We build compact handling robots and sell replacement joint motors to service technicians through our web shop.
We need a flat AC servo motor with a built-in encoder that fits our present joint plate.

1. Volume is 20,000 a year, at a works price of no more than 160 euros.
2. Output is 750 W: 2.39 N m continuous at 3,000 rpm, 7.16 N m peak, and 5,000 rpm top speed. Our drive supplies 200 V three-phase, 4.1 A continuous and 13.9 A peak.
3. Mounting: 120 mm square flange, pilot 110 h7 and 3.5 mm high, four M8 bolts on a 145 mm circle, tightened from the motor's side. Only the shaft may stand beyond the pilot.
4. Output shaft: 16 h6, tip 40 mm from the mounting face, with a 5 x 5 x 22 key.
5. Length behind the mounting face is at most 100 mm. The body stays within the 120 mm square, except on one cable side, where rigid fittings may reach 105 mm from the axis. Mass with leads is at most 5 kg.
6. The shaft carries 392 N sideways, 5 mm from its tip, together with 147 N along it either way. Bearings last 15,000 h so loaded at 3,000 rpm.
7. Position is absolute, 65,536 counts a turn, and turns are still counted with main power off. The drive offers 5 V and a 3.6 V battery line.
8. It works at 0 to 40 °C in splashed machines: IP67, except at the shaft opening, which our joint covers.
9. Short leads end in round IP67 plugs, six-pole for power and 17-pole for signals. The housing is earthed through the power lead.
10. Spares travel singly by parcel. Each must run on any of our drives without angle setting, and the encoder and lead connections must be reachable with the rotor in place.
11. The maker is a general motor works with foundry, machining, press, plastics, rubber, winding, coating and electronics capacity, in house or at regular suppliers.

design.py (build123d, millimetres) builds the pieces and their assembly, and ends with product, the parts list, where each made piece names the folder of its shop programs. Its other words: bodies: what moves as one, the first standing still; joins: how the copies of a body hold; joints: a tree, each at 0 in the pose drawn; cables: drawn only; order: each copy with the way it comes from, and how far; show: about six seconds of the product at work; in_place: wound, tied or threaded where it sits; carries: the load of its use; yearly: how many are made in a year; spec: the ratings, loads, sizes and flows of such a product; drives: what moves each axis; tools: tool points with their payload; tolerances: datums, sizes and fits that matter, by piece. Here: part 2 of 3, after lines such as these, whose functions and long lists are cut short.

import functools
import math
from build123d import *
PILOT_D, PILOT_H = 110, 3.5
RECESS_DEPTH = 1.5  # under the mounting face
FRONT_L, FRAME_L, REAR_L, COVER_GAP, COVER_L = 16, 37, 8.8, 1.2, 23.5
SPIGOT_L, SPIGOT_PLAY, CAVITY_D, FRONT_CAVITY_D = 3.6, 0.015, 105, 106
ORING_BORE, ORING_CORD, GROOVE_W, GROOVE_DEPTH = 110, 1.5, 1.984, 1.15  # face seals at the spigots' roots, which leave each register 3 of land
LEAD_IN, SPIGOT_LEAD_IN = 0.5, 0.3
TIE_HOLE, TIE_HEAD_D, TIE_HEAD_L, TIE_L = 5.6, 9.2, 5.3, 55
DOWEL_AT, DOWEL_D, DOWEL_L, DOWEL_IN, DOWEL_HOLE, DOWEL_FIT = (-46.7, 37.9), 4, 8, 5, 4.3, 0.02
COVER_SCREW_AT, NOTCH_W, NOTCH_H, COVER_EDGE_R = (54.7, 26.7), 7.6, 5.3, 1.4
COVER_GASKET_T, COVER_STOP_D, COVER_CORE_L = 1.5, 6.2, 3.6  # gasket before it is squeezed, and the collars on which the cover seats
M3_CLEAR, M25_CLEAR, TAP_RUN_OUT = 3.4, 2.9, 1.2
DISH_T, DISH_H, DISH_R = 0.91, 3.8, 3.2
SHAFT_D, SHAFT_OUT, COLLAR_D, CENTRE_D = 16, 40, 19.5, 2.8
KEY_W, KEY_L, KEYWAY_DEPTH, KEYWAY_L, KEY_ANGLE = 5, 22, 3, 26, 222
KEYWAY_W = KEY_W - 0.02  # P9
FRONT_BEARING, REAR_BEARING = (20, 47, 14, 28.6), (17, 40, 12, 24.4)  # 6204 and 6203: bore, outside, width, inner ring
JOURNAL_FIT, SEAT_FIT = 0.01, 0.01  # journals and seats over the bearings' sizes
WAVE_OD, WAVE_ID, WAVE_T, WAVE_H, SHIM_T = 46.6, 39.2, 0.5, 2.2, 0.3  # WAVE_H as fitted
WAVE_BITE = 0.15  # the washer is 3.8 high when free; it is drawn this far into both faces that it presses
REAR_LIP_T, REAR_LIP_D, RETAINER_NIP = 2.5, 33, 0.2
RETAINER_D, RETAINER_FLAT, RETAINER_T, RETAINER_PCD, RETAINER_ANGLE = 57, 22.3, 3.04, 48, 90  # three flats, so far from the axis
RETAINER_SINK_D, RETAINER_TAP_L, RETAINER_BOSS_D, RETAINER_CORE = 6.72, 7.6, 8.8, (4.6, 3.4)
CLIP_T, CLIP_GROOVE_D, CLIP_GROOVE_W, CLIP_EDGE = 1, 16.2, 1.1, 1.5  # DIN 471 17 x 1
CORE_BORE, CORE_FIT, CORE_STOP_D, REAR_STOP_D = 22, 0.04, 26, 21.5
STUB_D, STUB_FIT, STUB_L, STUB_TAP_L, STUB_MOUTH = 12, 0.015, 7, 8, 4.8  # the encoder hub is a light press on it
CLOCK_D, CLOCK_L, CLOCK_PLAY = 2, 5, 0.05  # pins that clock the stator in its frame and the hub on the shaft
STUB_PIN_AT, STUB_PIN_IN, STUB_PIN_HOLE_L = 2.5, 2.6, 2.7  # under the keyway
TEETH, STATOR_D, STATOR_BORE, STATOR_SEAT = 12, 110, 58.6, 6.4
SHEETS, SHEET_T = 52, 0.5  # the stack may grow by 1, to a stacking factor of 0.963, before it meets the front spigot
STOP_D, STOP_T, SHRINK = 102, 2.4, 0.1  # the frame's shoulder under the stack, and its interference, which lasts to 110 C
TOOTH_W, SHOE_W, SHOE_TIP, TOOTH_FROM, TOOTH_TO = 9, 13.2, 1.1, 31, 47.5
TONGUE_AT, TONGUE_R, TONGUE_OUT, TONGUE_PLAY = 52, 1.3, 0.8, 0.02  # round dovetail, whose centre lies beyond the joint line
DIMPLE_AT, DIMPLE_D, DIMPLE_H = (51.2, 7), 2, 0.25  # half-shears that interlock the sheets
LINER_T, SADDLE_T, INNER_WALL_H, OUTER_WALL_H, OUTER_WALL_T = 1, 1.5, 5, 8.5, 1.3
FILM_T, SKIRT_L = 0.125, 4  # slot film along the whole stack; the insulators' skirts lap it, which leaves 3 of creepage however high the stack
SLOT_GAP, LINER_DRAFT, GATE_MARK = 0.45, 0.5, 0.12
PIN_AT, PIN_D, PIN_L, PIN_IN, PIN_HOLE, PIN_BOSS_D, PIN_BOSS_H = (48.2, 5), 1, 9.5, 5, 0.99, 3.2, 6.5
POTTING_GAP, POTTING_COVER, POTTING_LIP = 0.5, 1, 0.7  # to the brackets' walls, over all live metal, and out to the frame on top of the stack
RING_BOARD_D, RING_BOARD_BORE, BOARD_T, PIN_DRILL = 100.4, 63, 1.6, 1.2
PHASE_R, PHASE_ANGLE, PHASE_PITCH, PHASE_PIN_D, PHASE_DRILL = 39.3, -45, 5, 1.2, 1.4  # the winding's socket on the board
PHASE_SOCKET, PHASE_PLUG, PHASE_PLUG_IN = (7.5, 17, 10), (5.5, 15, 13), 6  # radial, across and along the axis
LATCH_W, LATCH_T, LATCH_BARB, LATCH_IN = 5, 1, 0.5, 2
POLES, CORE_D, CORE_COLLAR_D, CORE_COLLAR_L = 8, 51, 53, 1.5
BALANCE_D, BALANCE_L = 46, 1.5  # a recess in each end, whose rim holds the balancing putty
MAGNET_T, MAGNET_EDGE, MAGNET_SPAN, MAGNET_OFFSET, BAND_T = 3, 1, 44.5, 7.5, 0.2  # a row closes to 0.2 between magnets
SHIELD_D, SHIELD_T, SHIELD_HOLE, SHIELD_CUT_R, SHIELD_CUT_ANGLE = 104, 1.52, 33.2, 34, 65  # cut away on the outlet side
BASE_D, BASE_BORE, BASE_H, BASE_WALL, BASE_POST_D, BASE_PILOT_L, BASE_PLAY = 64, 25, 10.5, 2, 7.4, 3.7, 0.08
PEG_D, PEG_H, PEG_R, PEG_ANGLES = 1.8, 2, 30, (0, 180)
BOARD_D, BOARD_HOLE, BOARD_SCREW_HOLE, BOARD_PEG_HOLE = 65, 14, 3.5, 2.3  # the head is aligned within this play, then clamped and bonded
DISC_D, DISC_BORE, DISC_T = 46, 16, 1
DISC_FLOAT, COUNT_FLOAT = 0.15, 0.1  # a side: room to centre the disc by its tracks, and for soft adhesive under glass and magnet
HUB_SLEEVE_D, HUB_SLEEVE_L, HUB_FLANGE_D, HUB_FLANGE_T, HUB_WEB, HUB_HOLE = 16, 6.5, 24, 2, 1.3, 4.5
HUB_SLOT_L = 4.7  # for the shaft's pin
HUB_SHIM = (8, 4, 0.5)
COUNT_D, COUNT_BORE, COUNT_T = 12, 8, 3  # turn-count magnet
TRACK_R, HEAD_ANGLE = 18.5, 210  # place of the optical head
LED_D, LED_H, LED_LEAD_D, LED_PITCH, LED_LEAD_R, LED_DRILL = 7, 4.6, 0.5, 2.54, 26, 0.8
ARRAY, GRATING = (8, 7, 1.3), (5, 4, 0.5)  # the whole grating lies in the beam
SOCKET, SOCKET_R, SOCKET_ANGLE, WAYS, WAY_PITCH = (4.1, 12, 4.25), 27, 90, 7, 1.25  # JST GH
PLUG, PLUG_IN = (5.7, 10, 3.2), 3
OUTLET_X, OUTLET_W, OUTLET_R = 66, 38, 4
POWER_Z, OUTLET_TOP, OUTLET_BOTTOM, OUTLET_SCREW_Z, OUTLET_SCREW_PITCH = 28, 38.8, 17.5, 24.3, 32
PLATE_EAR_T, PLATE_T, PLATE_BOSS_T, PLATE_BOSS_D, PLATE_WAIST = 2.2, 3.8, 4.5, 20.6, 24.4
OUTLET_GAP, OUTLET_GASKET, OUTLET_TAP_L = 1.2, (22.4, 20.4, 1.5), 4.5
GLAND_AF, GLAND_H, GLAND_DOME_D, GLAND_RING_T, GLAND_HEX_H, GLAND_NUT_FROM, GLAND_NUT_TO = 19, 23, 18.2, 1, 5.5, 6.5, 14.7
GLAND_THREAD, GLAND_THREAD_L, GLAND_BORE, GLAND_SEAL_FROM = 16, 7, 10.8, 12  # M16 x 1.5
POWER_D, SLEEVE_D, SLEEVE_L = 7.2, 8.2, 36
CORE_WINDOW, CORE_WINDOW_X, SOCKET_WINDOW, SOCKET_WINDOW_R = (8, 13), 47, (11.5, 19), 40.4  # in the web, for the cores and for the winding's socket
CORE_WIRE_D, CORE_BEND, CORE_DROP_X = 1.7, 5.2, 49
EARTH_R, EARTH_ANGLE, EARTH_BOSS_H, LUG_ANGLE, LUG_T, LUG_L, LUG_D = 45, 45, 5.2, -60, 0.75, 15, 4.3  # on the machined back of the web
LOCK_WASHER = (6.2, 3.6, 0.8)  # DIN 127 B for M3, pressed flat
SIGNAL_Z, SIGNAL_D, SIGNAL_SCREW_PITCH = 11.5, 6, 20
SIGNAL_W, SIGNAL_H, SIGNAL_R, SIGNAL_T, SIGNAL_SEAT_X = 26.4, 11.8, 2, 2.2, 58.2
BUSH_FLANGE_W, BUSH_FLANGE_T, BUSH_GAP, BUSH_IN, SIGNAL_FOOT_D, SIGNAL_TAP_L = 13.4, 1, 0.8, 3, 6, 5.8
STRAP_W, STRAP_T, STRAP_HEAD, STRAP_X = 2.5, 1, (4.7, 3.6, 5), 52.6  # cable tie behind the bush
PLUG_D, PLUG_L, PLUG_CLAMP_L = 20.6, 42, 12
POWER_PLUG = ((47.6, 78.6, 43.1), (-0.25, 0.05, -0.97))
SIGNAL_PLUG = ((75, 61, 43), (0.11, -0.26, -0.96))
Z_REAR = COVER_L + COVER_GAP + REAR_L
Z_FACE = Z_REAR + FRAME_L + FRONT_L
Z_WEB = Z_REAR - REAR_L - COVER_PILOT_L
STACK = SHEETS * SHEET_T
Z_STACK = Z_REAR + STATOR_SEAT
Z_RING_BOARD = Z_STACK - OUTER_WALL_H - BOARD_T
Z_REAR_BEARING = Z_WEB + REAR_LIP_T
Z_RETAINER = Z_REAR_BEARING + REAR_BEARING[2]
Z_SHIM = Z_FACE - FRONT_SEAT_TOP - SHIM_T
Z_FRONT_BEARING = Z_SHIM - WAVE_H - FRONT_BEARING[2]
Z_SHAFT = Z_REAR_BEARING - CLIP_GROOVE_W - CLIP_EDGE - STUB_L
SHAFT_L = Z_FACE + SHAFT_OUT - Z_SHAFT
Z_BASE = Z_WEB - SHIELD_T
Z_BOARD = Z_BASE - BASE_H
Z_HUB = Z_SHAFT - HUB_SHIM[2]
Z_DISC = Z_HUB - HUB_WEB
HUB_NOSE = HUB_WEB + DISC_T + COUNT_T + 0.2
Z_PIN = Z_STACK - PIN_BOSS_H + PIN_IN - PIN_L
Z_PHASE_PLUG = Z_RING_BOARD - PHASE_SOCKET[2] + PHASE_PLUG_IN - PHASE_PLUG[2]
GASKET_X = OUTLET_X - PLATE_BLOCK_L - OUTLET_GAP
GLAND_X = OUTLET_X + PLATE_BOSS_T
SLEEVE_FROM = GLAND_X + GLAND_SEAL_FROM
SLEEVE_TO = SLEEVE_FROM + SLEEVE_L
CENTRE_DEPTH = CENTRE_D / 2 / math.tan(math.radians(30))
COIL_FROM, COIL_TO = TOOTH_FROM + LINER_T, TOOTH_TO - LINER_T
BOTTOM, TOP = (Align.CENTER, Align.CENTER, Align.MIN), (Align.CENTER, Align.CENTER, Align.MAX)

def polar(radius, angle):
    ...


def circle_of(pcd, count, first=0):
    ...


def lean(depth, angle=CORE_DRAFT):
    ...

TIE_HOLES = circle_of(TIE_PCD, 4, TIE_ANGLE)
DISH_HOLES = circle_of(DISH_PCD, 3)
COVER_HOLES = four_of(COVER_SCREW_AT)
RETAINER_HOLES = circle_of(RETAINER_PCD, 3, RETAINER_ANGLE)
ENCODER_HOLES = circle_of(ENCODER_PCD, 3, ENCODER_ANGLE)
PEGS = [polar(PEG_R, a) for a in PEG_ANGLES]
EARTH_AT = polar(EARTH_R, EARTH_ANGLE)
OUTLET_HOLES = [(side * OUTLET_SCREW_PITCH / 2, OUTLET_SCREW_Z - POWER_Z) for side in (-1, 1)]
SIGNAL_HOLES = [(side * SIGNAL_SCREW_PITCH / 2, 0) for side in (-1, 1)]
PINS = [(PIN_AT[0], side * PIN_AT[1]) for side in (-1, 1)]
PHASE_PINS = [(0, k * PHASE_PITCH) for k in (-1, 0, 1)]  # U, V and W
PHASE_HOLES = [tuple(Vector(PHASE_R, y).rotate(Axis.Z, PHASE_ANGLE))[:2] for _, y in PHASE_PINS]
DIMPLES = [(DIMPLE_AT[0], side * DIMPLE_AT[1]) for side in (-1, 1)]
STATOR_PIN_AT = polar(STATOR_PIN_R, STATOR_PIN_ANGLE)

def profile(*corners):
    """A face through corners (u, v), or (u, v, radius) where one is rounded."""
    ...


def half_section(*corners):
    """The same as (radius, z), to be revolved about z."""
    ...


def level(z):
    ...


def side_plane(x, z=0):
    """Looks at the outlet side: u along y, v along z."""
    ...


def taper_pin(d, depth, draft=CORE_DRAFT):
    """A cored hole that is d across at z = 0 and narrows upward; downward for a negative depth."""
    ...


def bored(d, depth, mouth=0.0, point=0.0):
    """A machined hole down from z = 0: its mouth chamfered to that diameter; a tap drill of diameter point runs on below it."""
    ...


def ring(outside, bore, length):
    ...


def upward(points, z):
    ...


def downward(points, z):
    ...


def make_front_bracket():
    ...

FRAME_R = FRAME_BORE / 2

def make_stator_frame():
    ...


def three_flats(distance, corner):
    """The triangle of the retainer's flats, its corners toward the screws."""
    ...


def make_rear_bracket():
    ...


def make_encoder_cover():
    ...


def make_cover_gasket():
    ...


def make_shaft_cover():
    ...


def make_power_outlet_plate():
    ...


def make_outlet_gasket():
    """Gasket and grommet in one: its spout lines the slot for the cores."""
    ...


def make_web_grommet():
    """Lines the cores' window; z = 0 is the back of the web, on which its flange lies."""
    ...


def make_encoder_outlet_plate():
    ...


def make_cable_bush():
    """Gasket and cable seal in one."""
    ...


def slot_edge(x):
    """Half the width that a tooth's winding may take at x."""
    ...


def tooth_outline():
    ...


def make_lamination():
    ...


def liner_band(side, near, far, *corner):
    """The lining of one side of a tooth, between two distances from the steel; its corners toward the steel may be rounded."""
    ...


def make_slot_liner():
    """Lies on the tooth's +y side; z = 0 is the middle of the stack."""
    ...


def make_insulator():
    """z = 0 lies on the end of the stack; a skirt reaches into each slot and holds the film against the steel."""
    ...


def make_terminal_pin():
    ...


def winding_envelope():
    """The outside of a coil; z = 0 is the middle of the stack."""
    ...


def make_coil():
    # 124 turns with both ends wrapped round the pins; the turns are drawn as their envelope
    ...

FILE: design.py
def make_potting():
    """Epoxy that fills the slots out to the frame and buries end turns, board and pins; z = 0 is the middle of the stack."""
    # Poured under vacuum with the front end down: a drafted cup in the front register, a sleeve in the rear one and a mandrel in the bore hold it, and its rear face is the free level
    end, bore_r, slot_r = STACK / 2, STATOR_BORE / 2 + 0.1, TONGUE_AT - 2 * TONGUE_R
    front_r, rear_r = FRONT_CAVITY_D / 2 - POTTING_GAP, CAVITY_D / 2 - POTTING_GAP
    board, tips, high = Z_RING_BOARD - Z_STACK - end, Z_PIN - Z_STACK - end, end + OUTER_WALL_H + POTTING_COVER
    with BuildPart() as wound_tooth:
        add(winding_envelope())
        extrude(tooth_outline(), end, both=True)
        with Locations(*downward(DIMPLES, end)):
            Cylinder(DIMPLE_D / 2, DIMPLE_H, align=BOTTOM)
        with Locations((TOOTH_FROM + LINER_T / 2, 0)):
            Box(LINER_T + 2 * GATE_MARK, 2 * slot_edge(TOOTH_FROM), STACK + 2 * INNER_WALL_H)
        with Locations((COIL_TO + OUTER_WALL_T / 2, 0)):
            Box(OUTER_WALL_T, 2 * slot_edge(COIL_TO), STACK + 2 * OUTER_WALL_H)
        with Locations(*PINS):
            Cylinder(PIN_BOSS_D / 2, STACK + 2 * OUTER_WALL_H)
        with Locations(*downward(PINS, tips)):
            Cylinder(PIN_D / 2, PIN_L, align=BOTTOM)
        for side in (-1, 1):  # between the skirts the resin runs in behind the wire, up to the film
            extrude(liner_band(side, FILM_T, LINER_T), end - SKIRT_L, both=True, mode=Mode.SUBTRACT)
        with Locations(Location(), Rot(180, 0, 0)):
            add(make_slot_liner())
    with BuildPart() as potting:
        revolve(half_section((bore_r, tips - POTTING_COVER), (RING_BOARD_D / 2 + 0.2, tips - POTTING_COVER), (rear_r - 0.3, board), (rear_r, -end - STOP_T), (STOP_D / 2, -end - STOP_T),
                             (STOP_D / 2, -end), (slot_r, -end), (slot_r, end), (FRAME_R, end), (FRAME_R, end + POTTING_LIP), (front_r, end + POTTING_LIP), (front_r - 0.3, high, 1.5),
                             (COIL_TO - 3, high), (bore_r + 0.2, end + INNER_WALL_H + POTTING_COVER)), Axis.Z)
        with PolarLocations(0, TEETH):
            add(wound_tooth.part, mode=Mode.SUBTRACT)
        with Locations((0, 0, board)):
            add(ring(RING_BOARD_D, RING_BOARD_BORE, BOARD_T), mode=Mode.SUBTRACT)
            with PolarLocations(PHASE_R, 1, PHASE_ANGLE):
                Box(*PHASE_SOCKET, align=TOP, mode=Mode.SUBTRACT)
            with Locations(*PHASE_HOLES):
                Cylinder(PHASE_PIN_D / 2, BOARD_T + 1, align=BOTTOM, mode=Mode.SUBTRACT)
    return potting.part


def make_connection_board():
    with BuildPart() as board:
        with BuildSketch():
            Circle(RING_BOARD_D / 2)
            Circle(RING_BOARD_BORE / 2, mode=Mode.SUBTRACT)
            with PolarLocations(0, TEETH):
                with Locations(*PINS):
                    Circle(PIN_DRILL / 2, mode=Mode.SUBTRACT)
            with Locations(*PHASE_HOLES):
                Circle(PHASE_DRILL / 2, mode=Mode.SUBTRACT)
        extrude(amount=BOARD_T)
    return board.part


def make_winding_socket():
    """z = 0 lies on the board; it opens toward -z, and its barb faces +x."""
    wide, _, high = PHASE_SOCKET
    with BuildPart() as socket:
        Box(*PHASE_SOCKET, align=TOP)
        with Locations((0, 0, -high)):
            Box(PHASE_PLUG[0] + 0.1, PHASE_PLUG[1] + 0.1, PHASE_PLUG_IN, align=BOTTOM, mode=Mode.SUBTRACT)
        with Locations((-wide / 2, PHASE_PITCH / 2, -high)):  # keyway
            Box(wide / 2, 1.7, PHASE_PLUG_IN, align=BOTTOM, mode=Mode.SUBTRACT)
        extrude(Plane.XZ * profile((wide / 2, -high), (wide / 2 + LATCH_BARB, LATCH_IN - high), (wide / 2, LATCH_IN - high)), LATCH_W / 2, both=True)
        with Locations(*PHASE_PINS):
            Cylinder(PHASE_PIN_D / 2, BOARD_T + 1, align=BOTTOM)
    return socket.part


def make_winding_plug():
    """z = 0 is the wire end; the contacts are not drawn"""
    wide, _, high = PHASE_PLUG
    wall, catch = PHASE_SOCKET[0] / 2 + 0.05, high - PHASE_PLUG_IN + LATCH_IN + 0.05
    arm = wall + LATCH_BARB
    with BuildPart() as plug:
        Box(*PHASE_PLUG, align=BOTTOM)
        chamfer(plug.faces().sort_by(Axis.Z)[-1].edges(), LEAD_IN)
        with Locations((-wide / 2, PHASE_PITCH / 2)):  # key
            Box(1.6, 1.5, high - LEAD_IN, align=BOTTOM)
        latch = profile((wide / 2, 2.5), (arm, 2.5), (arm, 0), (arm + LATCH_T, 0), (arm + LATCH_T, catch + 1.5), (arm, catch + 1.5), (wall, catch), (arm, catch), (arm, 3.5), (wide / 2, 3.5))
        extrude(Plane.XZ * latch, LATCH_W / 2, both=True)
        with Locations(*PHASE_PINS):
            Cylinder(CORE_WIRE_D / 2 + 0.3, 4, align=BOTTOM, mode=Mode.SUBTRACT)
    return plug.part


# ---------------------------------------------------------------- rotor

FRONT_JOURNAL_D, REAR_JOURNAL_D, CORE_SEAT_D = FRONT_BEARING[0] + JOURNAL_FIT, REAR_BEARING[0] + JOURNAL_FIT, CORE_BORE + CORE_FIT
CORE_L = STACK + CORE_COLLAR_L
SHAFT_STEPS = [  # diameter, and the height above the shaft's rear end at which it stops
    (STUB_D + STUB_FIT, STUB_L),
    (REAR_JOURNAL_D, Z_RETAINER - Z_SHAFT),
    (REAR_STOP_D, Z_STACK - Z_SHAFT),
    (CORE_SEAT_D, Z_STACK + STACK - Z_SHAFT),
    (CORE_STOP_D, Z_FRONT_BEARING - Z_SHAFT),
    (FRONT_JOURNAL_D, Z_FRONT_BEARING + FRONT_BEARING[2] + 1 - Z_SHAFT),
    (COLLAR_D, Z_FACE + PILOT_H - Z_SHAFT),
    (SHAFT_D, SHAFT_L)]
CLIP_GROOVE_AT = STUB_L + CLIP_EDGE


def shaft_line(steps=SHAFT_STEPS):
    """The shaft's outside from the rear, as (radius, z), each step with its lead-in."""
    line, start = [], 0
    for k, (d, end) in enumerate(steps):
        r, before, after = d / 2, steps[k - 1][0] / 2 if k else 0, steps[k + 1][0] / 2 if k + 1 < len(steps) else 0
        first, last = (min(LEAD_IN if k in (0, len(steps) - 1) else 0.3, r - other) for other in (before, after))
        line += [(r - first, start), (r, start + first)] if first > 0 else [(r, start)]
        line += [(r, end - last), (r - last, end)] if last > 0 else [(r, end)]
        start = end
    return [p for k, p in enumerate(line) if k == 0 or math.dist(p, line[k - 1]) > 1e-6]


def make_shaft():
    """z = 0 is the rear end; the keyway faces +x."""
    with BuildPart() as shaft:
        revolve(half_section((0, 0), *shaft_line(), (CENTRE_D / 2, SHAFT_L), (0, SHAFT_L - CENTRE_DEPTH)), Axis.Z)
        with BuildSketch(level(CLIP_GROOVE_AT)):
            Circle(REAR_JOURNAL_D)
            Circle(CLIP_GROOVE_D / 2, mode=Mode.SUBTRACT)
        extrude(amount=CLIP_GROOVE_W, mode=Mode.SUBTRACT)
        with Locations(*upward([(0, 0)], 0)):  # M4 for the encoder hub
            add(bored(4, STUB_TAP_L, STUB_MOUTH, point=3.3), mode=Mode.SUBTRACT)
        with Locations(side_plane(STUB_D, STUB_PIN_AT)):  # reamed for the hub's pin
            add(bored(CLOCK_D - DOWEL_FIT, STUB_D / 2 + STUB_PIN_HOLE_L), mode=Mode.SUBTRACT)
        with BuildSketch(side_plane(SHAFT_D / 2 - KEYWAY_DEPTH, SHAFT_L)):
            SlotOverall(2 * KEYWAY_L, KEYWAY_W, rotation=90)
        extrude(amount=KEYWAY_DEPTH + 1, mode=Mode.SUBTRACT)
    return shaft.part


def make_key():
    with BuildPart() as key:
        Box(KEY_W, KEY_W, KEY_L, align=(Align.MIN, Align.CENTER, Align.MAX))
        chamfer(key.edges(), 0.3)
    return key.part


CORE_OUTSIDE = [(CORE_D / 2 - LEAD_IN, 0), (CORE_D / 2, LEAD_IN), (CORE_D / 2, STACK), (CORE_COLLAR_D / 2, STACK), (CORE_COLLAR_D / 2, CORE_L)]
CORE_INSIDE = [(BALANCE_D / 2, CORE_L), (BALANCE_D / 2, STACK), (CORE_BORE / 2 + 0.6, STACK), (CORE_BORE / 2, STACK - 0.6), (CORE_BORE / 2, BALANCE_L), (BALANCE_D / 2, BALANCE_L), (BALANCE_D / 2, 0)]


def make_rotor_core():
    with BuildPart() as core:
        revolve(half_section(*CORE_OUTSIDE, *CORE_INSIDE), Axis.Z)
    return core.part


def make_magnet():
    """A loaf: thick at the crown and thin at the edges, for a sinusoidal field."""
    r, half = CORE_D / 2, MAGNET_SPAN / 2
    with BuildPart() as magnet:
        with BuildSketch():
            with BuildLine():
                ThreePointArc(polar(r, -half), (r, 0), polar(r, half))
                Line(polar(r, half), polar(r + MAGNET_EDGE, half))
                ThreePointArc(polar(r + MAGNET_EDGE, half), (r + MAGNET_T, 0), polar(r + MAGNET_EDGE, -half))
                Line(polar(r + MAGNET_EDGE, -half), polar(r, -half))
            make_face()
        extrude(amount=STACK / 2)
    return magnet.part


def make_rotor_band():
    return ring(CORE_D + 2 * (MAGNET_T + BAND_T), CORE_D + 2 * MAGNET_T, STACK)


def retainer_outline():
    with BuildSketch() as outline:
        Circle(RETAINER_D / 2)
        add(three_flats(RETAINER_FLAT, 1), mode=Mode.INTERSECT)
        fillet(outline.vertices(), RETAINER_T)
        Circle(REAR_LIP_D / 2, mode=Mode.SUBTRACT)
    return outline.sketch


def make_bearing_retainer():
    with BuildPart() as retainer:
        extrude(retainer_outline(), RETAINER_T)
        with Locations(*downward(RETAINER_HOLES, RETAINER_T)):
            CounterSinkHole(M3_CLEAR / 2, RETAINER_SINK_D / 2, counter_sink_angle=90)
    return retainer.part


def make_inner_ring(bore, outside, width, inner):
    with BuildPart() as part:
        add(ring(inner, bore, width))
        chamfer(part.edges().filter_by(GeomType.CIRCLE).group_by(SortBy.RADIUS)[0], 0.5)
    return part.part


def make_outer_ring(bore, outside, width, inner):
    # with its two seals; the balls and cage that tie it to the inner ring are not drawn
    r, seal, rim = inner / 2 + 0.05, outside / 2 - 0.22 * (outside - bore) / 2, outside / 2
    with BuildPart() as part:
        revolve(half_section((r, 0.25), (seal, 0.25), (seal, 0), (rim - 0.5, 0), (rim, 0.5), (rim, width - 0.5), (rim - 0.5, width), (seal, width), (seal, width - 0.25), (r, width - 0.25)), Axis.Z)
    return part.part


def make_wave_washer():
    wave = (WAVE_H + 2 * WAVE_BITE - WAVE_T) / 2
    rim = lambda d: Edge.make_spline([(*polar(d / 2, a), wave + wave * math.cos(math.radians(3 * a))) for a in range(0, 360, 10)], periodic=True)
    with BuildPart() as washer:
        extrude(Face.make_surface_from_curves(rim(WAVE_ID), rim(WAVE_OD)), amount=WAVE_T, dir=(0, 0, 1))
    return washer.part


def make_shim():
    return ring(WAVE_OD, WAVE_ID, SHIM_T)


def make_circlip():
    inner, lug, back, eye, wide, gap = CLIP_GROOVE_D / 2, 3.8, 2.3, 1.7, 3.4, 3.3  # DIN 471
    across = (gap + wide) / 2
    with BuildPart() as clip:
        with BuildSketch() as flat:
            with Locations((0, 0.2 * back)):
                Circle(inner + 0.8 * back)
            with Locations((-across, -0.6 * inner), (across, -0.6 * inner)):
                Rectangle(wide, inner + lug, align=(Align.CENTER, Align.MAX))
            Circle(inner + lug, mode=Mode.INTERSECT)
            Circle(inner, mode=Mode.SUBTRACT)
            Rectangle(gap, inner + 2 * lug, align=(Align.CENTER, Align.MAX), mode=Mode.SUBTRACT)
            fillet(flat.vertices(), 0.15 * back)
            down = math.sqrt((inner + lug - eye) ** 2 - across**2)
            with Locations((-across, -down), (across, -down)):
                Circle(eye / 2, mode=Mode.SUBTRACT)
        extrude(amount=CLIP_T)
    return clip.part


# ---------------------------------------------------------------- encoder


def make_magnetic_shield():
    with BuildPart() as shield:
        with BuildSketch() as outline:
            Circle(SHIELD_D / 2)
            Polygon((0, 0), *[polar(SHIELD_D, side * SHIELD_CUT_ANGLE) for side in (-1, 0, 1)], align=None, mode=Mode.SUBTRACT)
            Circle(SHIELD_CUT_R)
            fillet([v for v in outline.vertices() if abs(v.Y) > 1], 3)
            Circle(SHIELD_HOLE / 2, mode=Mode.SUBTRACT)
        extrude(amount=SHIELD_T)
        with Locations(*ENCODER_HOLES):
            Hole(M3_CLEAR / 2)
    return shield.part


@functools.cache
def make_encoder_base():
    """z = 0 lies on the shield; the cup opens toward -z."""
    r, pilot = BASE_D / 2, (REAR_LIP_D - BASE_PLAY) / 2
    with BuildPart() as base:
        revolve(half_section((r, 0), (r - lean(BASE_H, 1), -BASE_H), (r - BASE_WALL - 1.2 + lean(BASE_H, 1), -BASE_H), (r - BASE_WALL - 1.2, -BASE_WALL, 0.8), (BASE_BORE / 2, -BASE_WALL),
                             (BASE_BORE / 2 + 0.1, 0), (pilot - BASE_WALL, 0, 0.5), (pilot - BASE_WALL + 0.2, BASE_PILOT_L), (pilot - 0.4, BASE_PILOT_L),
                             (pilot - lean(BASE_PILOT_L, LINER_DRAFT), BASE_PILOT_L - 0.4), (pilot, 0)), Axis.Z)
        with Locations(*ENCODER_HOLES):
            add(taper_pin(BASE_POST_D, -BASE_H))
        with Locations(*downward(PEGS, -BASE_H)):
            Cone(PEG_D / 2 - 0.1, PEG_D / 2, PEG_H, align=TOP)
        with BuildSketch(level(-BASE_WALL)):  # holder for the LED, open for its leads
            with PolarLocations(TRACK_R, 1, HEAD_ANGLE):
                Circle(LED_D / 2 + 1.3)
                Circle(LED_D / 2 + 0.03, mode=Mode.SUBTRACT)
                Rectangle(LED_D, LED_PITCH + LED_LEAD_D + 0.4, align=(Align.MIN, Align.CENTER), mode=Mode.SUBTRACT)
        extrude(amount=-2.5)
        with BuildSketch():
            with Locations(*ENCODER_HOLES):
                Circle(M3_CLEAR / 2 + 0.15)
        extrude(amount=-BASE_H, taper=1, mode=Mode.SUBTRACT)
    return base.part


COUNT_SEAT_R, DISC_SEAT_R = COUNT_BORE / 2 - COUNT_FLOAT, DISC_BORE / 2 - DISC_FLOAT
HUB_OUTSIDE = [(COUNT_SEAT_R - 0.3, -HUB_NOSE), (COUNT_SEAT_R, 0.3 - HUB_NOSE), (COUNT_SEAT_R, -HUB_WEB - DISC_T), (DISC_SEAT_R - 0.3, -HUB_WEB - DISC_T),
               (DISC_SEAT_R, 0.3 - HUB_WEB - DISC_T), (DISC_SEAT_R, -HUB_WEB), (HUB_FLANGE_D / 2, -HUB_WEB), (HUB_FLANGE_D / 2, HUB_FLANGE_T - HUB_WEB),
               (HUB_SLEEVE_D / 2, HUB_FLANGE_T - HUB_WEB), (HUB_SLEEVE_D / 2, HUB_SLEEVE_L - 0.3), (HUB_SLEEVE_D / 2 - 0.3, HUB_SLEEVE_L)]
HUB_INSIDE = [(STUB_D / 2 + 0.4, HUB_SLEEVE_L), (STUB_D / 2, HUB_SLEEVE_L - 0.4), (STUB_D / 2, 0), (HUB_HOLE / 2, 0), (HUB_HOLE / 2, -HUB_NOSE)]


def make_encoder_hub():
    """z = 0 lies on the shim at the shaft's end; the slot faces +x."""
    with BuildPart() as hub:
        revolve(half_section(*HUB_OUTSIDE, *HUB_INSIDE), Axis.Z)
        with Locations((HUB_SLEEVE_D / 2, 0, HUB_SLEEVE_L)):
            Box(HUB_SLEEVE_D / 2, CLOCK_D + CLOCK_PLAY, HUB_SLOT_L, align=TOP, mode=Mode.SUBTRACT)
    return hub.part


def make_hub_shim():
    return ring(*HUB_SHIM)


def make_code_disc():
    return ring(DISC_D, DISC_BORE, DISC_T)


def make_count_magnet():
    return ring(COUNT_D, COUNT_BORE, COUNT_T)


def make_led():
    """Stands on z = 0 and shines toward -z; its leads are bent round the disc's rim to the board."""
    out, down = LED_LEAD_R - TRACK_R, BASE_H - BASE_WALL + BOARD_T + 0.8
    with BuildPart() as led:
        revolve(half_section((0, 0), (LED_D / 2, 0), (LED_D / 2, -LED_H, 0.8), (0, -LED_H)), Axis.Z)
        for y in (-LED_PITCH / 2, LED_PITCH / 2):
            with BuildLine():
                FilletPolyline((0, y, -0.5), (out, y, -0.5), (out, y, -down), radius=1)
            with BuildSketch(Plane((0, y, -0.5), z_dir=(1, 0, 0))):
                Circle(LED_LEAD_D / 2)
            sweep()
    return led.part


def block(size):
    with BuildPart() as part:
        Box(*size, align=BOTTOM)
    return part.part


def make_photodiode_array():
    return block(ARRAY)


def make_grating():
    return block(GRATING)


def on_board(point):
    """The encoder board lies face down: where a point of the motor is on it."""
    return point[0], -point[1]


LED_HOLES = [tuple(Vector(LED_LEAD_R, y).rotate(Axis.Z, HEAD_ANGLE))[:2] for y in (-LED_PITCH / 2, LED_PITCH / 2)]


def make_encoder_board():
    with BuildPart() as board:
        add(ring(BOARD_D, BOARD_HOLE, BOARD_T))
        for points, d in ((ENCODER_HOLES, BOARD_SCREW_HOLE), (PEGS, BOARD_PEG_HOLE), (LED_HOLES, LED_DRILL)):
            with Locations(*map(on_board, points)):
                Hole(d / 2)
    return board.part


def make_board_socket():
    """Opens toward +x."""
    with BuildPart() as socket:
        Box(*SOCKET, align=BOTTOM)
        with Locations((SOCKET[0] / 2, 0, SOCKET[2] / 2)):
            Box(2 * PLUG_IN, PLUG[1] - 0.03, PLUG[2] + 0.04, mode=Mode.SUBTRACT)
        with Locations((SOCKET[0] / 2, -PLUG[1] / 4, SOCKET[2])):  # keyway
            Box(2 * PLUG_IN, 1.1, 1.2, mode=Mode.SUBTRACT)
    return socket.part


def make_board_plug():
    with BuildPart() as plug:
        Box(*PLUG, align=(Align.MIN, Align.CENTER, Align.CENTER))
        with Locations((0, -PLUG[1] / 4, PLUG[2] / 2)):  # key
            Box(PLUG[0], 1, 0.5, align=(Align.MIN, Align.CENTER, Align.MIN))
        with BuildSketch(side_plane(PLUG[0])):
            with GridLocations(WAY_PITCH, 0, WAYS, 1):
                Rectangle(1, 1.4)
        extrude(amount=-2, mode=Mode.SUBTRACT)
    return plug.part


# ---------------------------------------------------------------- lead fittings and standard parts


def hexagon(z0, z1):
    with BuildPart() as part:
        corner = GLAND_AF / math.sqrt(3)
        revolve(half_section((0, z0), (corner - 1.2, z0), (corner, z0 + 0.7), (corner, z1 - 0.7), (corner - 1.2, z1), (0, z1)), Axis.Z)
        with BuildSketch(level(z0)):
            RegularPolygon(GLAND_AF / 2, 6, major_radius=False)
        extrude(amount=z1 - z0, mode=Mode.INTERSECT)
    return part.part


def make_gland():
    """z = 0 is the panel."""
    # body, sealing ring, seal and dome nut are drawn as one, tightened on the sleeve
    r, dome = GLAND_THREAD / 2, GLAND_DOME_D / 2
    with BuildPart() as gland:
        revolve(half_section((0, -GLAND_THREAD_L), (r - 0.7, -GLAND_THREAD_L), (r, 0.7 - GLAND_THREAD_L), (r, 0), (GLAND_AF / 2, 0), (GLAND_AF / 2, GLAND_RING_T), (dome - 1, GLAND_RING_T), (dome - 1, GLAND_NUT_FROM + 1),
                             (dome, GLAND_NUT_FROM + 1), (dome, GLAND_H, 4.5), (0, GLAND_H)), Axis.Z)
        add(hexagon(GLAND_RING_T, GLAND_HEX_H))
        add(hexagon(GLAND_NUT_FROM, GLAND_NUT_TO))
        Hole(SLEEVE_D / 2)
        with Locations((0, 0, GLAND_SEAL_FROM)):
            Cylinder(GLAND_BORE / 2, GLAND_SEAL_FROM + GLAND_THREAD_L, align=TOP, mode=Mode.SUBTRACT)
    return gland.part


def make_sleeve():
    return ring(SLEEVE_D, POWER_D, SLEEVE_L)


def make_cable_tie():
    with BuildPart() as tie:
        Cylinder(SIGNAL_D / 2 + STRAP_T, STRAP_W)
        with Locations((0, SIGNAL_D / 2)):
            Box(*STRAP_HEAD, align=(Align.CENTER, Align.MIN, Align.CENTER))
        Hole(SIGNAL_D / 2)
    return tie.part


def make_lock_washer():
    with BuildPart() as washer:
        add(ring(*LOCK_WASHER))
        with Locations(Location((LOCK_WASHER[0] / 2, 0, LOCK_WASHER[2] / 2), (30, 0, 0))):  # the slanting split
            Box(LOCK_WASHER[0] / 2, 0.25, 4 * LOCK_WASHER[2], mode=Mode.SUBTRACT)
    return washer.part


def round_plug(cable_d, pins, pin_d):
    """z = 0 is the cable end; the contacts face +z."""
    r = PLUG_D / 2
    with BuildPart() as plug:
        revolve(half_section((cable_d / 2, PLUG_CLAMP_L), (cable_d / 2, 1.5), (4.6, 1.5), (4.6, 0), (r, 0, 1.2), (r, 11), (r - 0.5, 12), (r - 0.5, 22), (r - 1.3, 24), (r - 1.3, 29), (r - 0.8, 29.5),
                             (r - 0.8, PLUG_L, 0.6), (r - 2.2, PLUG_L), (r - 2.2, PLUG_L - 10), (0, PLUG_L - 10), (0, PLUG_CLAMP_L)), Axis.Z)
        with BuildSketch(level(12)):  # spanner flats
            with GridLocations(2 * r + 1.4, 0, 2, 1):
                Rectangle(4, PLUG_D)
        extrude(amount=10, mode=Mode.SUBTRACT)
        with BuildSketch(level(PLUG_L - 10)):  # contacts and key
            with Locations(*pins):
                Circle(pin_d / 2)
            with Locations((0, r - 2.4)):
                Rectangle(1.6, 1.4)
        extrude(amount=8)
    return plug.part


def make_power_plug():
    return round_plug(POWER_D, [(0, 0), *circle_of(9.6, 5, 54)], 2)


def make_signal_plug():
    return round_plug(SIGNAL_D, [*circle_of(11.6, 12, 15), *circle_of(5.2, 5)], 1)


def make_earth_terminal():
    """The wire leaves along +x."""
    with BuildPart() as terminal:
        with BuildSketch():
            Circle(2.85)
            Rectangle(5.5, 2.8, align=(Align.MIN, Align.CENTER))
            Circle(1.6, mode=Mode.SUBTRACT)
        extrude(amount=LUG_T)
        with BuildSketch(side_plane(5, LUG_D / 2 + 0.05)):
            Circle(LUG_D / 2)
            Circle(0.9, mode=Mode.SUBTRACT)
        extrude(amount=LUG_L - 5)
    return terminal.part


def make_o_ring():
    with BuildPart() as o_ring:
        Torus((ORING_BORE + ORING_CORD) / 2, ORING_CORD / 2)
    return o_ring.part


def make_dowel(d, length):
    """ISO 2338"""
    with BuildPart() as dowel:
        Cylinder(d / 2, length, align=BOTTOM)
        chamfer(dowel.edges().filter_by(GeomType.CIRCLE), 0.1 * d)
    return dowel.part


def shank(d, length):
    return [(0, -length), (0.38 * d, -length), (d / 2, 0.12 * d - length), (d / 2, 0)]


def make_cap_screw(d, length):
    """ISO 4762"""
    head, key = {3: (5.5, 2.5), 4: (7, 3), 5: (8.5, 4)}[d]
    with BuildPart() as screw:
        revolve(half_section(*shank(d, length), (head / 2, 0), (head / 2, 0.9 * d), (head / 2 - 0.1 * d, d), (0, d)), Axis.Z)
        with BuildSketch(level(d)):
            RegularPolygon(key / 2, 6, major_radius=False)
        extrude(amount=-0.55 * d, mode=Mode.SUBTRACT)
    return screw.part


def make_countersunk_screw(d, length):
    """ISO 10642; z = 0 is the top of its head."""
    head, key = 2.24 * d, {3: 2}[d]
    with BuildPart() as screw:
        revolve(half_section(*shank(d, length)[:-1], (d / 2, (d - head) / 2), (head / 2, 0), (0, 0)), Axis.Z)
        with BuildSketch():
            RegularPolygon(key / 2, 6, major_radius=False)
        extrude(amount=-0.44 * d, mode=Mode.SUBTRACT)
    return screw.part


def make_pan_screw(d, length):
    """ISO 7045"""
    head, high = {2.5: (5, 2.1), 3: (5.6, 2.4)}[d]
    with BuildPart() as screw:
        revolve(half_section(*shank(d, length), (head / 2, 0), (head / 2, high, 0.58 * high), (0, high)), Axis.Z)
        for turn in (0, 90):
            wing = profile((-0.52 * d, high), (0.52 * d, high), (0.15 * d, 0.3 * high), (-0.15 * d, 0.3 * high))
            extrude(Rot(0, 0, turn) * (Plane.XZ * wing), 0.11 * d, both=True, mode=Mode.SUBTRACT)
    return screw.part


# ---------------------------------------------------------------- assembly


def at(z, turn=0):
    return Location((0, 0, z), (0, 0, turn))


def outlet(x, z, point=(0, 0)):
    return side_plane(x, z).location * Pos(*point)


def plug_place(end, way):
    return Plane(end, z_dir=way).location


TOOTH_ANGLES = [360 * k / TEETH for k in range(TEETH)]
FLIP = Rot(180, 0, 0)
SOCKET_PLACE = at(Z_BOARD - BOARD_T, SOCKET_ANGLE) * Pos(SOCKET_R, 0) * FLIP
PLUG_PLACE = SOCKET_PLACE * Pos(SOCKET[0] / 2 - PLUG_IN, 0, SOCKET[2] / 2)
LUG_PLACE = Location((*EARTH_AT, Z_WEB), (0, 0, LUG_ANGLE)) * FLIP
PHASE_PLACE = Rot(0, 0, PHASE_ANGLE) * Pos(PHASE_R, 0)
SIGNAL_SCREW_PLACES = [outlet(SIGNAL_SEAT_X + BUSH_GAP + SIGNAL_T, SIGNAL_Z, p) for p in SIGNAL_HOLES]

if __name__ == "__main__":
    lamination, liner, insulator, coil, pin, magnet = make_lamination(), make_slot_liner(), make_insulator(), make_coil(), make_terminal_pin(), make_magnet()
    o_ring, dowel, clocking_pin, tie_bolt = make_o_ring(), make_dowel(DOWEL_D, DOWEL_L), make_dowel(CLOCK_D, CLOCK_L), make_cap_screw(5, TIE_L)
    dish_screw, cover_screw, power_screw, signal_screw = make_pan_screw(3, 6), make_pan_screw(3, 25), make_pan_screw(2.5, 6), make_pan_screw(3, 8)
    retainer_screw, encoder_screw, lock_washer = make_countersunk_screw(3, 10), make_cap_screw(3, 20), make_lock_washer()
    assembly = Compound(children=[
        at(Z_FACE) * make_front_bracket(),  # Front bracket-1
        at(Z_REAR) * make_stator_frame(),  # Stator frame-1
        at(Z_REAR) * make_rear_bracket(),  # Rear bracket-1

        at(0) * make_encoder_cover(),  # Encoder cover-1
        at(COVER_L - (COVER_GASKET_T - COVER_GAP) / 2) * make_cover_gasket(),  # Cover gasket-1
        at(Z_FACE - RECESS_DEPTH) * make_shaft_cover(),  # Shaft cover-1
        *[place * dish_screw for place in downward(DISH_HOLES, Z_FACE - RECESS_DEPTH + DISH_T)],  # Shaft cover screw
        *[place * tie_bolt for place in upward(TIE_HOLES, Z_REAR - REAR_L + TIE_HEAD_L)],  # Tie bolt
        *[place * cover_screw for place in upward(COVER_HOLES, NOTCH_H)],  # Cover screw
        *[at(z) * o_ring for z in (Z_REAR + FRAME_L + GROOVE_DEPTH / 2, Z_REAR - GROOVE_DEPTH / 2)],  # O-ring
        *[Pos(*DOWEL_AT, z) * dowel for z in (Z_REAR + FRAME_L - DOWEL_IN, Z_REAR + DOWEL_IN - DOWEL_L)],  # Dowel
        Pos(*STATOR_PIN_AT, Z_STACK - STOP_T) * clocking_pin,  # Clocking pin-1
        at(Z_SHAFT, KEY_ANGLE) * outlet(STUB_D / 2 - STUB_PIN_IN, STUB_PIN_AT) * clocking_pin,  # Clocking pin-2
        *[at(Z_STACK + k * SHEET_T, a) * lamination for a in TOOTH_ANGLES for k in range(SHEETS)],  # Lamination
        *[at(Z_STACK + STACK / 2, a) * side * liner for a in TOOTH_ANGLES for side in (Location(), FLIP)],  # Slot liner
        *[place * insulator for a in TOOTH_ANGLES for place in (at(Z_STACK, a) * FLIP, at(Z_STACK + STACK, a))],  # Insulator
        *[at(Z_PIN, a) * Pos(*p) * pin for a in TOOTH_ANGLES for p in PINS],  # Terminal pin
        *[at(Z_STACK + STACK / 2, a) * coil for a in TOOTH_ANGLES],  # Coil
        at(Z_STACK + STACK / 2) * make_potting(),  # Potting-1
        at(Z_RING_BOARD) * make_connection_board(),  # Connection board-1
        at(Z_RING_BOARD) * PHASE_PLACE * make_winding_socket(),  # Winding socket-1
        at(Z_PHASE_PLUG) * PHASE_PLACE * make_winding_plug(),  # Winding plug-1
        at(Z_SHAFT, KEY_ANGLE) * make_shaft(),  # Shaft-1
        at(Z_FACE + SHAFT_OUT - KEYWAY_L + KEY_W / 2 + KEY_L, KEY_ANGLE) * Pos(SHAFT_D / 2 - KEYWAY_DEPTH, 0) * make_key(),  # Key-1
        at(Z_STACK) * make_rotor_core(),  # Rotor core-1
        *[at(Z_STACK + row * STACK / 2, 360 * k / POLES + row * MAGNET_OFFSET) * magnet for row in (1, 0) for k in range(POLES)],  # Magnet
        at(Z_STACK) * make_rotor_band(),  # Rotor band-1
        at(Z_FRONT_BEARING) * make_inner_ring(*FRONT_BEARING),  # Front bearing inner ring-1
        at(Z_FRONT_BEARING) * make_outer_ring(*FRONT_BEARING),  # Front bearing outer ring-1
        at(Z_REAR_BEARING) * make_inner_ring(*REAR_BEARING),  # Rear bearing inner ring-1
        at(Z_REAR_BEARING) * make_outer_ring(*REAR_BEARING),  # Rear bearing outer ring-1
        at(Z_SHIM - WAVE_H - WAVE_BITE) * make_wave_washer(),  # Wave washer-1
        at(Z_SHIM) * make_shim(),  # Shim-1
        at(Z_REAR_BEARING - CLIP_T) * make_circlip(),  # Circlip-1
        at(Z_RETAINER) * make_bearing_retainer(),  # Bearing retainer-1
        *[place * retainer_screw for place in downward(RETAINER_HOLES, Z_RETAINER + RETAINER_T)],  # Retainer screw
        at(Z_BASE) * make_magnetic_shield(),  # Magnetic shield-1
        at(Z_BASE) * make_encoder_base(),  # Encoder base-1
        at(Z_BASE - BASE_WALL, HEAD_ANGLE) * Pos(TRACK_R, 0) * make_led(),  # Encoder LED-1
        at(Z_HUB) * make_hub_shim(),  # Hub shim-1
        at(Z_HUB, KEY_ANGLE) * make_encoder_hub(),  # Encoder hub-1
        at(Z_DISC - DISC_T) * make_code_disc(),  # Code disc-1
        at(Z_DISC - DISC_T - COUNT_T) * make_count_magnet(),  # Turn-count magnet-1
        at(Z_HUB - HUB_NOSE) * FLIP * make_cap_screw(4, 12),  # Hub screw-1
        at(Z_BOARD) * FLIP * make_encoder_board(),  # Encoder board-1
        at(Z_BOARD, HEAD_ANGLE) * Pos(TRACK_R, 0) * make_photodiode_array(),  # Photodiode array-1
        at(Z_BOARD + ARRAY[2], HEAD_ANGLE) * Pos(TRACK_R, 0) * make_grating(),  # Fixed grating-1
        *[place * encoder_screw for place in upward(ENCODER_HOLES, Z_BOARD - BOARD_T)],  # Encoder screw
        SOCKET_PLACE * make_board_socket(),  # Board socket-1
        PLUG_PLACE * make_board_plug(),  # Board plug-1
        LUG_PLACE * make_earth_terminal(),  # Earth terminal-1
        LUG_PLACE * Pos(0, 0, LUG_T + LOCK_WASHER[2]) * make_pan_screw(3, 6),  # Earth screw-1
        outlet(GASKET_X - (OUTLET_GASKET[2] - OUTLET_GAP) / 2, POWER_Z) * make_outlet_gasket(),  # Outlet gasket-1
        Pos(CORE_WINDOW_X, 0, Z_WEB) * make_web_grommet(),  # Web grommet-1
        outlet(OUTLET_X, POWER_Z) * make_power_outlet_plate(),  # Power outlet plate-1
        *[outlet(OUTLET_X + PLATE_EAR_T, POWER_Z, p) * power_screw for p in OUTLET_HOLES],  # Power outlet screw
        outlet(GLAND_X, POWER_Z) * make_gland(),  # Cable gland-1
        outlet(SLEEVE_FROM, POWER_Z) * make_sleeve(),  # Sleeve-1
        outlet(SIGNAL_SEAT_X - (BUSH_FLANGE_T - BUSH_GAP) / 2, SIGNAL_Z) * make_cable_bush(),  # Cable bush-1
        outlet(SIGNAL_SEAT_X + BUSH_GAP, SIGNAL_Z) * make_encoder_outlet_plate(),  # Encoder outlet plate-1
        *[place * lock_washer for place in (LUG_PLACE * Pos(0, 0, LUG_T), *SIGNAL_SCREW_PLACES)],  # Lock washer
        *[place * Pos(0, 0, LOCK_WASHER[2]) * signal_screw for place in SIGNAL_SCREW_PLACES],  # Encoder outlet screw
        outlet(STRAP_X, SIGNAL_Z) * Rot(0, 0, 180) * make_cable_tie(),  # Cable tie-1
        plug_place(*POWER_PLUG) * make_power_plug(),  # Power plug-1
        plug_place(*SIGNAL_PLUG) * make_signal_plug(),  # Signal plug-1
    ])


def copies(piece, count, first=1):
    return [f"{piece}-{k}" for k in range(first, first + count)]


def tooth_stack(tooth):
    return copies("Lamination", SHEETS, tooth * SHEETS + 1)


def put(names, way, travel):
    return {"put": [names] if isinstance(names, str) else names, "from": list(way), "travel": travel}


def tooth_steps(tooth):
    rear, front = copies("Insulator", 2, 2 * tooth + 1)
    films = [put(name, (*polar(1, TOOTH_ANGLES[tooth] + turn), 0), 10) for name, turn in zip(copies("Slot liner", 2, 2 * tooth + 1), (90, -90))]
    return [{"put": tooth_stack(tooth)[:1]}, *[put(sheet, UP, 3) for sheet in tooth_stack(tooth)[1:]], *films, put(rear, DOWN, 10), put(front, UP, 10),
            put(copies("Terminal pin", 2, 2 * tooth + 1), DOWN, 10), {"put": [f"Coil-{tooth + 1}"], "in_place": "wound"}]


def cable(d, finish, points, first, last):
    """A cable of the housing through points, with its way at both ends."""
    steps = [Vector(b) - Vector(a) for a, b in zip(points, points[1:])]
    ways = [Vector(first), *[u.normalized() * v.length + v.normalized() * u.length for u, v in zip(steps, steps[1:])], Vector(last)]
    return {"d": d, "finish": finish, "through": [["housing", list(Vector(p)), list(w.normalized())] for p, w in zip(points, ways)]}


def spot(place, *point):
    return tuple((place * Pos(*point)).position)


def bow(controls, plug, run_in, steps=24):
    """Points along a lead's free bow, given by its Bezier controls, and on into its plug."""
    end, way = Vector(plug[0]), Vector(plug[1]).normalized()
    curve = Edge.make_bezier(*controls, end - way * run_in, end)
    return [*[tuple(curve.position_at(k / steps)) for k in range(steps + 1)], tuple(end + way * PLUG_CLAMP_L)]


UP, DOWN, OUT, IN = (0, 0, 1), (0, 0, -1), (1, 0, 0), (-1, 0, 0)
JACKET_END, SIGNAL_END = SLEEVE_FROM - 1, STRAP_X - 3.6
POWER_LEAD = [(JACKET_END, 0, POWER_Z), (SLEEVE_TO - 10, 0, POWER_Z),
              *bow([(SLEEVE_TO, 0, POWER_Z), (157, 0, POWER_Z), (173, 34, 73), (132, 69, 107), (81, 76, 110), (60, 60, 86)], POWER_PLUG, 19)]
SIGNAL_LEAD = [(SIGNAL_END, 0, SIGNAL_Z), *bow([(64, 0, SIGNAL_Z), (158, 0, SIGNAL_Z), (146, 24, 25), (107, 37, 96), (86, 53, 140), (67, 85, 106), (55, 97, 63)], SIGNAL_PLUG, 25)]
CORE_LANES = (-3, -1, 1, 3)  # U, V, W and earth, side by side in the slot
CORE_LAY = ((-1.3, 0), (0, 1.3), (0, -1.3), (1.3, 0))  # and in the jacket
CORE_FINISHES = ("red plastic", "white plastic", "blue plastic", "green plastic")  # earth is green and yellow
Z_RUN, Z_LOOP = POWER_Z - 2 * CORE_BEND - 0.2, Z_PHASE_PLUG - CORE_BEND - 0.5
PHASE_RUNS = ((40.8, -7, -27), (38.8, -5.6, -22), (36.8, -4.2, -16))  # x, and y at both ends, where U, V and W slope down into the cover
WAY_OUT = spot(PLUG_PLACE, PLUG[0] + 8, 0, 0)


def core(k, corners):
    """A core of the power lead, unbroken from the jacket through the lined slot, down through the web and on round these corners."""
    (u, v), y = CORE_LAY[k], CORE_LANES[k]
    points = [Vector(p) for p in ((OUTLET_X, y, POWER_Z), (CORE_DROP_X, y, POWER_Z), (CORE_DROP_X, y, Z_RUN), *corners)]
    ways = [(b - a).normalized() for a, b in zip(points, points[1:])]
    stops = [(p, IN) for p in ((JACKET_END, u, POWER_Z + v), (GLAND_X + 2, y, POWER_Z + v), points[0])]
    for corner, before, after in zip(points[1:], ways, ways[1:]):
        tangent = CORE_BEND * math.tan(math.radians(before.get_angle(after)) / 2)
        bend = Edge.make_tangent_arc(corner - before * tangent, before, corner + after * tangent)
        stops += [(bend.position_at(t), bend.tangent_at(t)) for t in ((0, 0.5, 1) if tangent > 2 else (0, 1))]
    return {"d": CORE_WIRE_D, "finish": CORE_FINISHES[k], "through": [["housing", list(p), list(way)] for p, way in (*stops, (points[-1], ways[-1]))]}


def made(folder, material, finish, **more):
    return {"folder": folder, "material": material, "finish": finish, **more}


def bought(name, material, finish, grams, **more):
    return {"bought": name, "material": material, "finish": finish, "grams": grams, **more}


def screw(name, finish="blackened steel"):
    return {"bought": name, "finish": finish}


def limited(radius, z, nominal, limits):
    """A round face whose limits count from its nominal diameter."""
    return {"at": [radius, 0, z], "size": [round(nominal + limit - 2 * radius, 3) for limit in limits]}


OPTO_CHIP = "16-bit absolute opto encoder chip, iC-LNG type, with its reticle fitted, on-chip sine interpolator and SPI, 5 V, 8 x 7"
LOCKED_SCREWS = [("Tie bolt", 4, "Front bracket-1"), ("Shaft cover screw", 3, "Front bracket-1"), ("Retainer screw", 3, "Rear bracket-1"), ("Hub screw", 1, "Shaft-1"),
                 ("Encoder screw", 3, "Rear bracket-1"), ("Cover screw", 4, "Rear bracket-1"), ("Power outlet screw", 2, "Rear bracket-1")]

product = {
    "name": "Flat AC servo motor, 750 W, with absolute encoder",
    "yearly": 20000,
    "pieces": {
        "Front bracket": made("front_bracket", "aluminium A380", "black paint"),  # the mounting face and the pilot's side are masked and stay bright; one finish is named
        "Stator frame": made("stator_frame", "aluminium A380", "black paint"),
        "Rear bracket": made("rear_bracket", "aluminium A380", "black paint"),  # the ends of its four collars are masked, and earth the cover by its bare rim
        "Encoder cover": made("encoder_cover", "aluminium A380", "black paint"),  # the rim and the seats under the screws' heads are masked, as earth points
        "Power outlet plate": made("power_outlet_plate", "aluminium A380", "black paint"),
        "Encoder outlet plate": made("encoder_outlet_plate", "aluminium A380", "black paint"),
        "Shaft cover": made("shaft_cover", "steel DC01", "black paint"),
        "Cover gasket": made("cover_gasket", "rubber NBR", "black rubber"),  # 50 Shore A, like the next three
        "Outlet gasket": made("outlet_gasket", "rubber NBR", "black rubber"),
        "Web grommet": made("web_grommet", "rubber NBR", "black rubber"),
        "Cable bush": made("cable_bush", "rubber NBR", "black rubber"),
        "Lamination": made("lamination", "electrical steel M400-50A", "steel"),
        "Slot liner": made("slot_liner", "PET", "white plastic"),  # electrical film, class B
        "Insulator": made("insulator", "PBT-GF30 V0", "#e6e0cc plastic"),
        "Terminal pin": made("terminal_pin", "brass C260", "tin"),
        "Connection board": made("connection_board", "FR4", "green"),
        "Shaft": made("shaft", "steel C45", "bright steel"),
        "Rotor core": made("rotor_core", "structural steel S355", "steel"),
        "Bearing retainer": made("bearing_retainer", "steel DC01", "zinc steel"),
        "Magnetic shield": made("magnetic_shield", "steel DC01", "zinc steel"),
        "Encoder base": made("encoder_base", "PPS-GF40", "dark grey plastic"),
        "Encoder hub": made("encoder_hub", "free-cutting steel 11SMnPb30", "blackened steel"),
        "Encoder board": made("encoder_board", "FR4", "green"),
        "Coil": bought("enamelled copper wire 0.63 mm, grade 2, 11.6 m: 124 turns, 0.64 ohm", "copper", "copper", 33.2),
        "Potting": bought("two-part filled epoxy potting resin, class B, 78 cm3", "epoxy resin", "clear", 152),
        "Magnet": bought("neodymium arc magnet N38SH, R25.5 x 3 x 13, 44.5 degrees, oriented radially, supplied unmagnetised", "neodymium magnet", "nickel", 4.7),
        "Rotor band": bought("aramid cord 0.2 mm, wound wet in epoxy", "aramid cord", "#c9a63a fabric", 1.3),
        "Front bearing inner ring": {"bought": "BEARING 6204"},
        "Front bearing outer ring": {"bought": "BEARING 6204"},
        "Rear bearing inner ring": {"bought": "BEARING 6203"},
        "Rear bearing outer ring": {"bought": "BEARING 6203"},
        "Wave washer": bought("wave spring washer for bearing 6204, 46.6 x 39.2 x 0.5, 3.8 high, 70 N at 2.2", "spring steel", "bright steel", 1.96, flexible=True),
        "Shim": bought("bearing shim ring 39.2 x 46.6 x 0.3, steel", "steel", "bright steel", 1.2),
        "Hub shim": bought("shim ring 4 x 8 x 0.5, steel, DIN 988", "steel", "bright steel", 0.15),
        "Circlip": bought("shaft circlip DIN 471 17 x 1, groove 16.2 x 1.1", "spring steel", "blackened spring steel", 0.833),
        "Key": bought("square-ended parallel key DIN6885 B 5 x 5 x 22, steel C45", "steel C45", "bright steel", 4.3),
        "Code disc": bought("encoder code disc 46 x 16 x 1, chrome on glass, absolute tracks with 1024 sine periods and a centring ring", "glass", "clear", 3.7),
        "Fixed grating": bought(OPTO_CHIP, "glass", "clear", 0.03),
        "Photodiode array": bought(OPTO_CHIP, "epoxy resin", "black plastic", 0.15),
        "Encoder LED": bought("infrared LED 850 nm with collimating lens of 7 mm, 20 mA, formed leads", "steel", "nickel", 0.5),
        "Turn-count magnet": bought("ring magnet 12 x 8 x 3, magnetised across, neodymium", "neodymium magnet", "nickel", 1.41),
        "Board socket": bought("JST GH socket SM07B-GHS-TB, 7 ways, 50 V 1 A", "PA6", "#e8e2d0 plastic", 0.25),
        "Board plug": bought("JST GH plug GHR-07V-S, 7 ways, keyed and latched, 50 V 1 A", "PBT", "white plastic", 0.2),
        "Earth terminal": bought("earth lug for M3 and 1 mm2, crimped, with nylon sleeve", "copper, tinned", "tin", 0.5),
        "Winding socket": bought("keyed board socket, 3 ways at 5 pitch, upright, sealed for potting, 400 V 16 A", "PBT", "white plastic", 1.6),
        "Winding plug": bought("keyed and latched crimp plug, 3 ways at 5 pitch, for 1 mm2, 400 V 16 A", "PA6", "#e8e2d0 plastic", 1.9),
        "Cable tie": bought("black nylon tie 2.5 x 1 for 80 N, tail cut off", "PA6", "black plastic", 0.15),
        "Lock washer": bought("spring lock washer M3, DIN 127 B, 3.1 x 6.2 x 0.8", "zinc steel", "zinc steel", 0.114),
        "Cable gland": bought("black nylon gland M16 x 1.5, spanner 19, for cable of 4.5 to 10 mm, IP68", "PA6", "black plastic", 6.4,
                              threads=[{"male": True, "d": GLAND_THREAD, "pitch": 1.5, "from": [0, 0, 0], "to": [0, 0, -GLAND_THREAD_L]}]),
        "Sleeve": bought("heat-shrink sleeve 9.5 / 4.8, adhesive lined, cut to 36", "rubber", "black rubber", 0.6),
        "Power plug": bought("round power plug, 6 poles, keyed, 250 V 15 A, IP67", "PA6-GF30", "black plastic", 18),
        "Signal plug": bought("round signal plug, 17 poles, keyed, 60 V 3 A, IP67", "PA6-GF30", "black plastic", 18),
        "O-ring": {"bought": "ORING 110x1.5", "material": "rubber NBR"},
        "Dowel": {"bought": "ISO2338 4x8"},
        "Clocking pin": {"bought": "ISO2338 2x5"},
        "Tie bolt": screw("ISO4762 M5x55"),
        "Retainer screw": screw("ISO10642 M3x10"),
        "Encoder screw": screw("ISO4762 M3x20"),
        "Hub screw": screw("ISO4762 M4x12"),
        "Shaft cover screw": screw("ISO7045 M3x6"),
        "Cover screw": screw("ISO7045 M3x25"),
        "Power outlet screw": screw("ISO7045 M2.5x6", "nickel"),
        "Encoder outlet screw": screw("ISO7045 M3x8", "nickel"),
        "Earth screw": screw("ISO7045 M3x6", "zinc steel")},
    "bodies": {
        "housing": ["Front bracket-1"],
        "rotor": ["Shaft-1", "Key-1", "Rotor core-1", *copies("Magnet", 2 * POLES), "Rotor band-1", "Front bearing inner ring-1", "Rear bearing inner ring-1", "Circlip-1",
                  "Clocking pin-2", "Hub shim-1", "Encoder hub-1", "Code disc-1", "Turn-count magnet-1", "Hub screw-1"]},
    "joins": [
        *[[a, b, "press"] for t in range(TEETH) for a, b in zip(tooth_stack(t), tooth_stack(t)[1:])],  # each sheet's dimples are pressed into the next as it is blanked
        ["Lamination-1", "Stator frame-1", "press"],  # the frame is shrunk on the whole ring of teeth; one sheet is named
        *[[f"Terminal pin-{k + 1}", other, how] for k in range(2 * TEETH)
          for other, how in ((f"Insulator-{k // 2 * 2 + 1}", "press"), (f"Coil-{k // 2 + 1}", "solder"), ("Connection board-1", "solder"))],
        *[[name, "Potting-1", "glue"] for name in (*copies("Coil", TEETH), *copies("Insulator", 2 * TEETH), *copies("Slot liner", 2 * TEETH), *[tooth_stack(t)[-1] for t in range(TEETH)], "Stator frame-1", "Connection board-1")],
        ["Winding socket-1", "Connection board-1", "solder"], ["Winding plug-1", "Winding socket-1", "snap"],
        *[[name, "Stator frame-1", "press"] for name in (*copies("Dowel", 2), "Clocking pin-1")],
        *[[name, "Shaft-1", "press"] for name in ("Rotor core-1", "Front bearing inner ring-1", "Rear bearing inner ring-1", "Key-1", "Clocking pin-2", "Encoder hub-1")],
        *[[name, "Rotor core-1", "glue"] for name in copies("Magnet", 2 * POLES)],
        *[["Rotor band-1", name, "glue"] for name in copies("Magnet", 2 * POLES)],
        *[[name, nut, "glue"] for piece, count, nut in LOCKED_SCREWS for name in copies(piece, count)],  # medium thread locker, which a key or driver undoes
        ["Encoder LED-1", "Encoder base-1", "glue"], ["Encoder board-1", "Encoder base-1", "glue"],
        ["Code disc-1", "Encoder hub-1", "glue"], ["Turn-count magnet-1", "Encoder hub-1", "glue"],  # soft UV-curing adhesive
        ["Encoder LED-1", "Encoder board-1", "solder"], ["Photodiode array-1", "Encoder board-1", "solder"], ["Board socket-1", "Encoder board-1", "solder"],
        ["Circlip-1", "Shaft-1", "snap"], ["Web grommet-1", "Rear bracket-1", "press"],
        ["Board plug-1", "Board socket-1", "press"],  # the plug's own latch holds it, and a finger frees it
        ["Sleeve-1", "Cable gland-1", "press"]],  # the dome nut closes the gland's seal on the sleeve
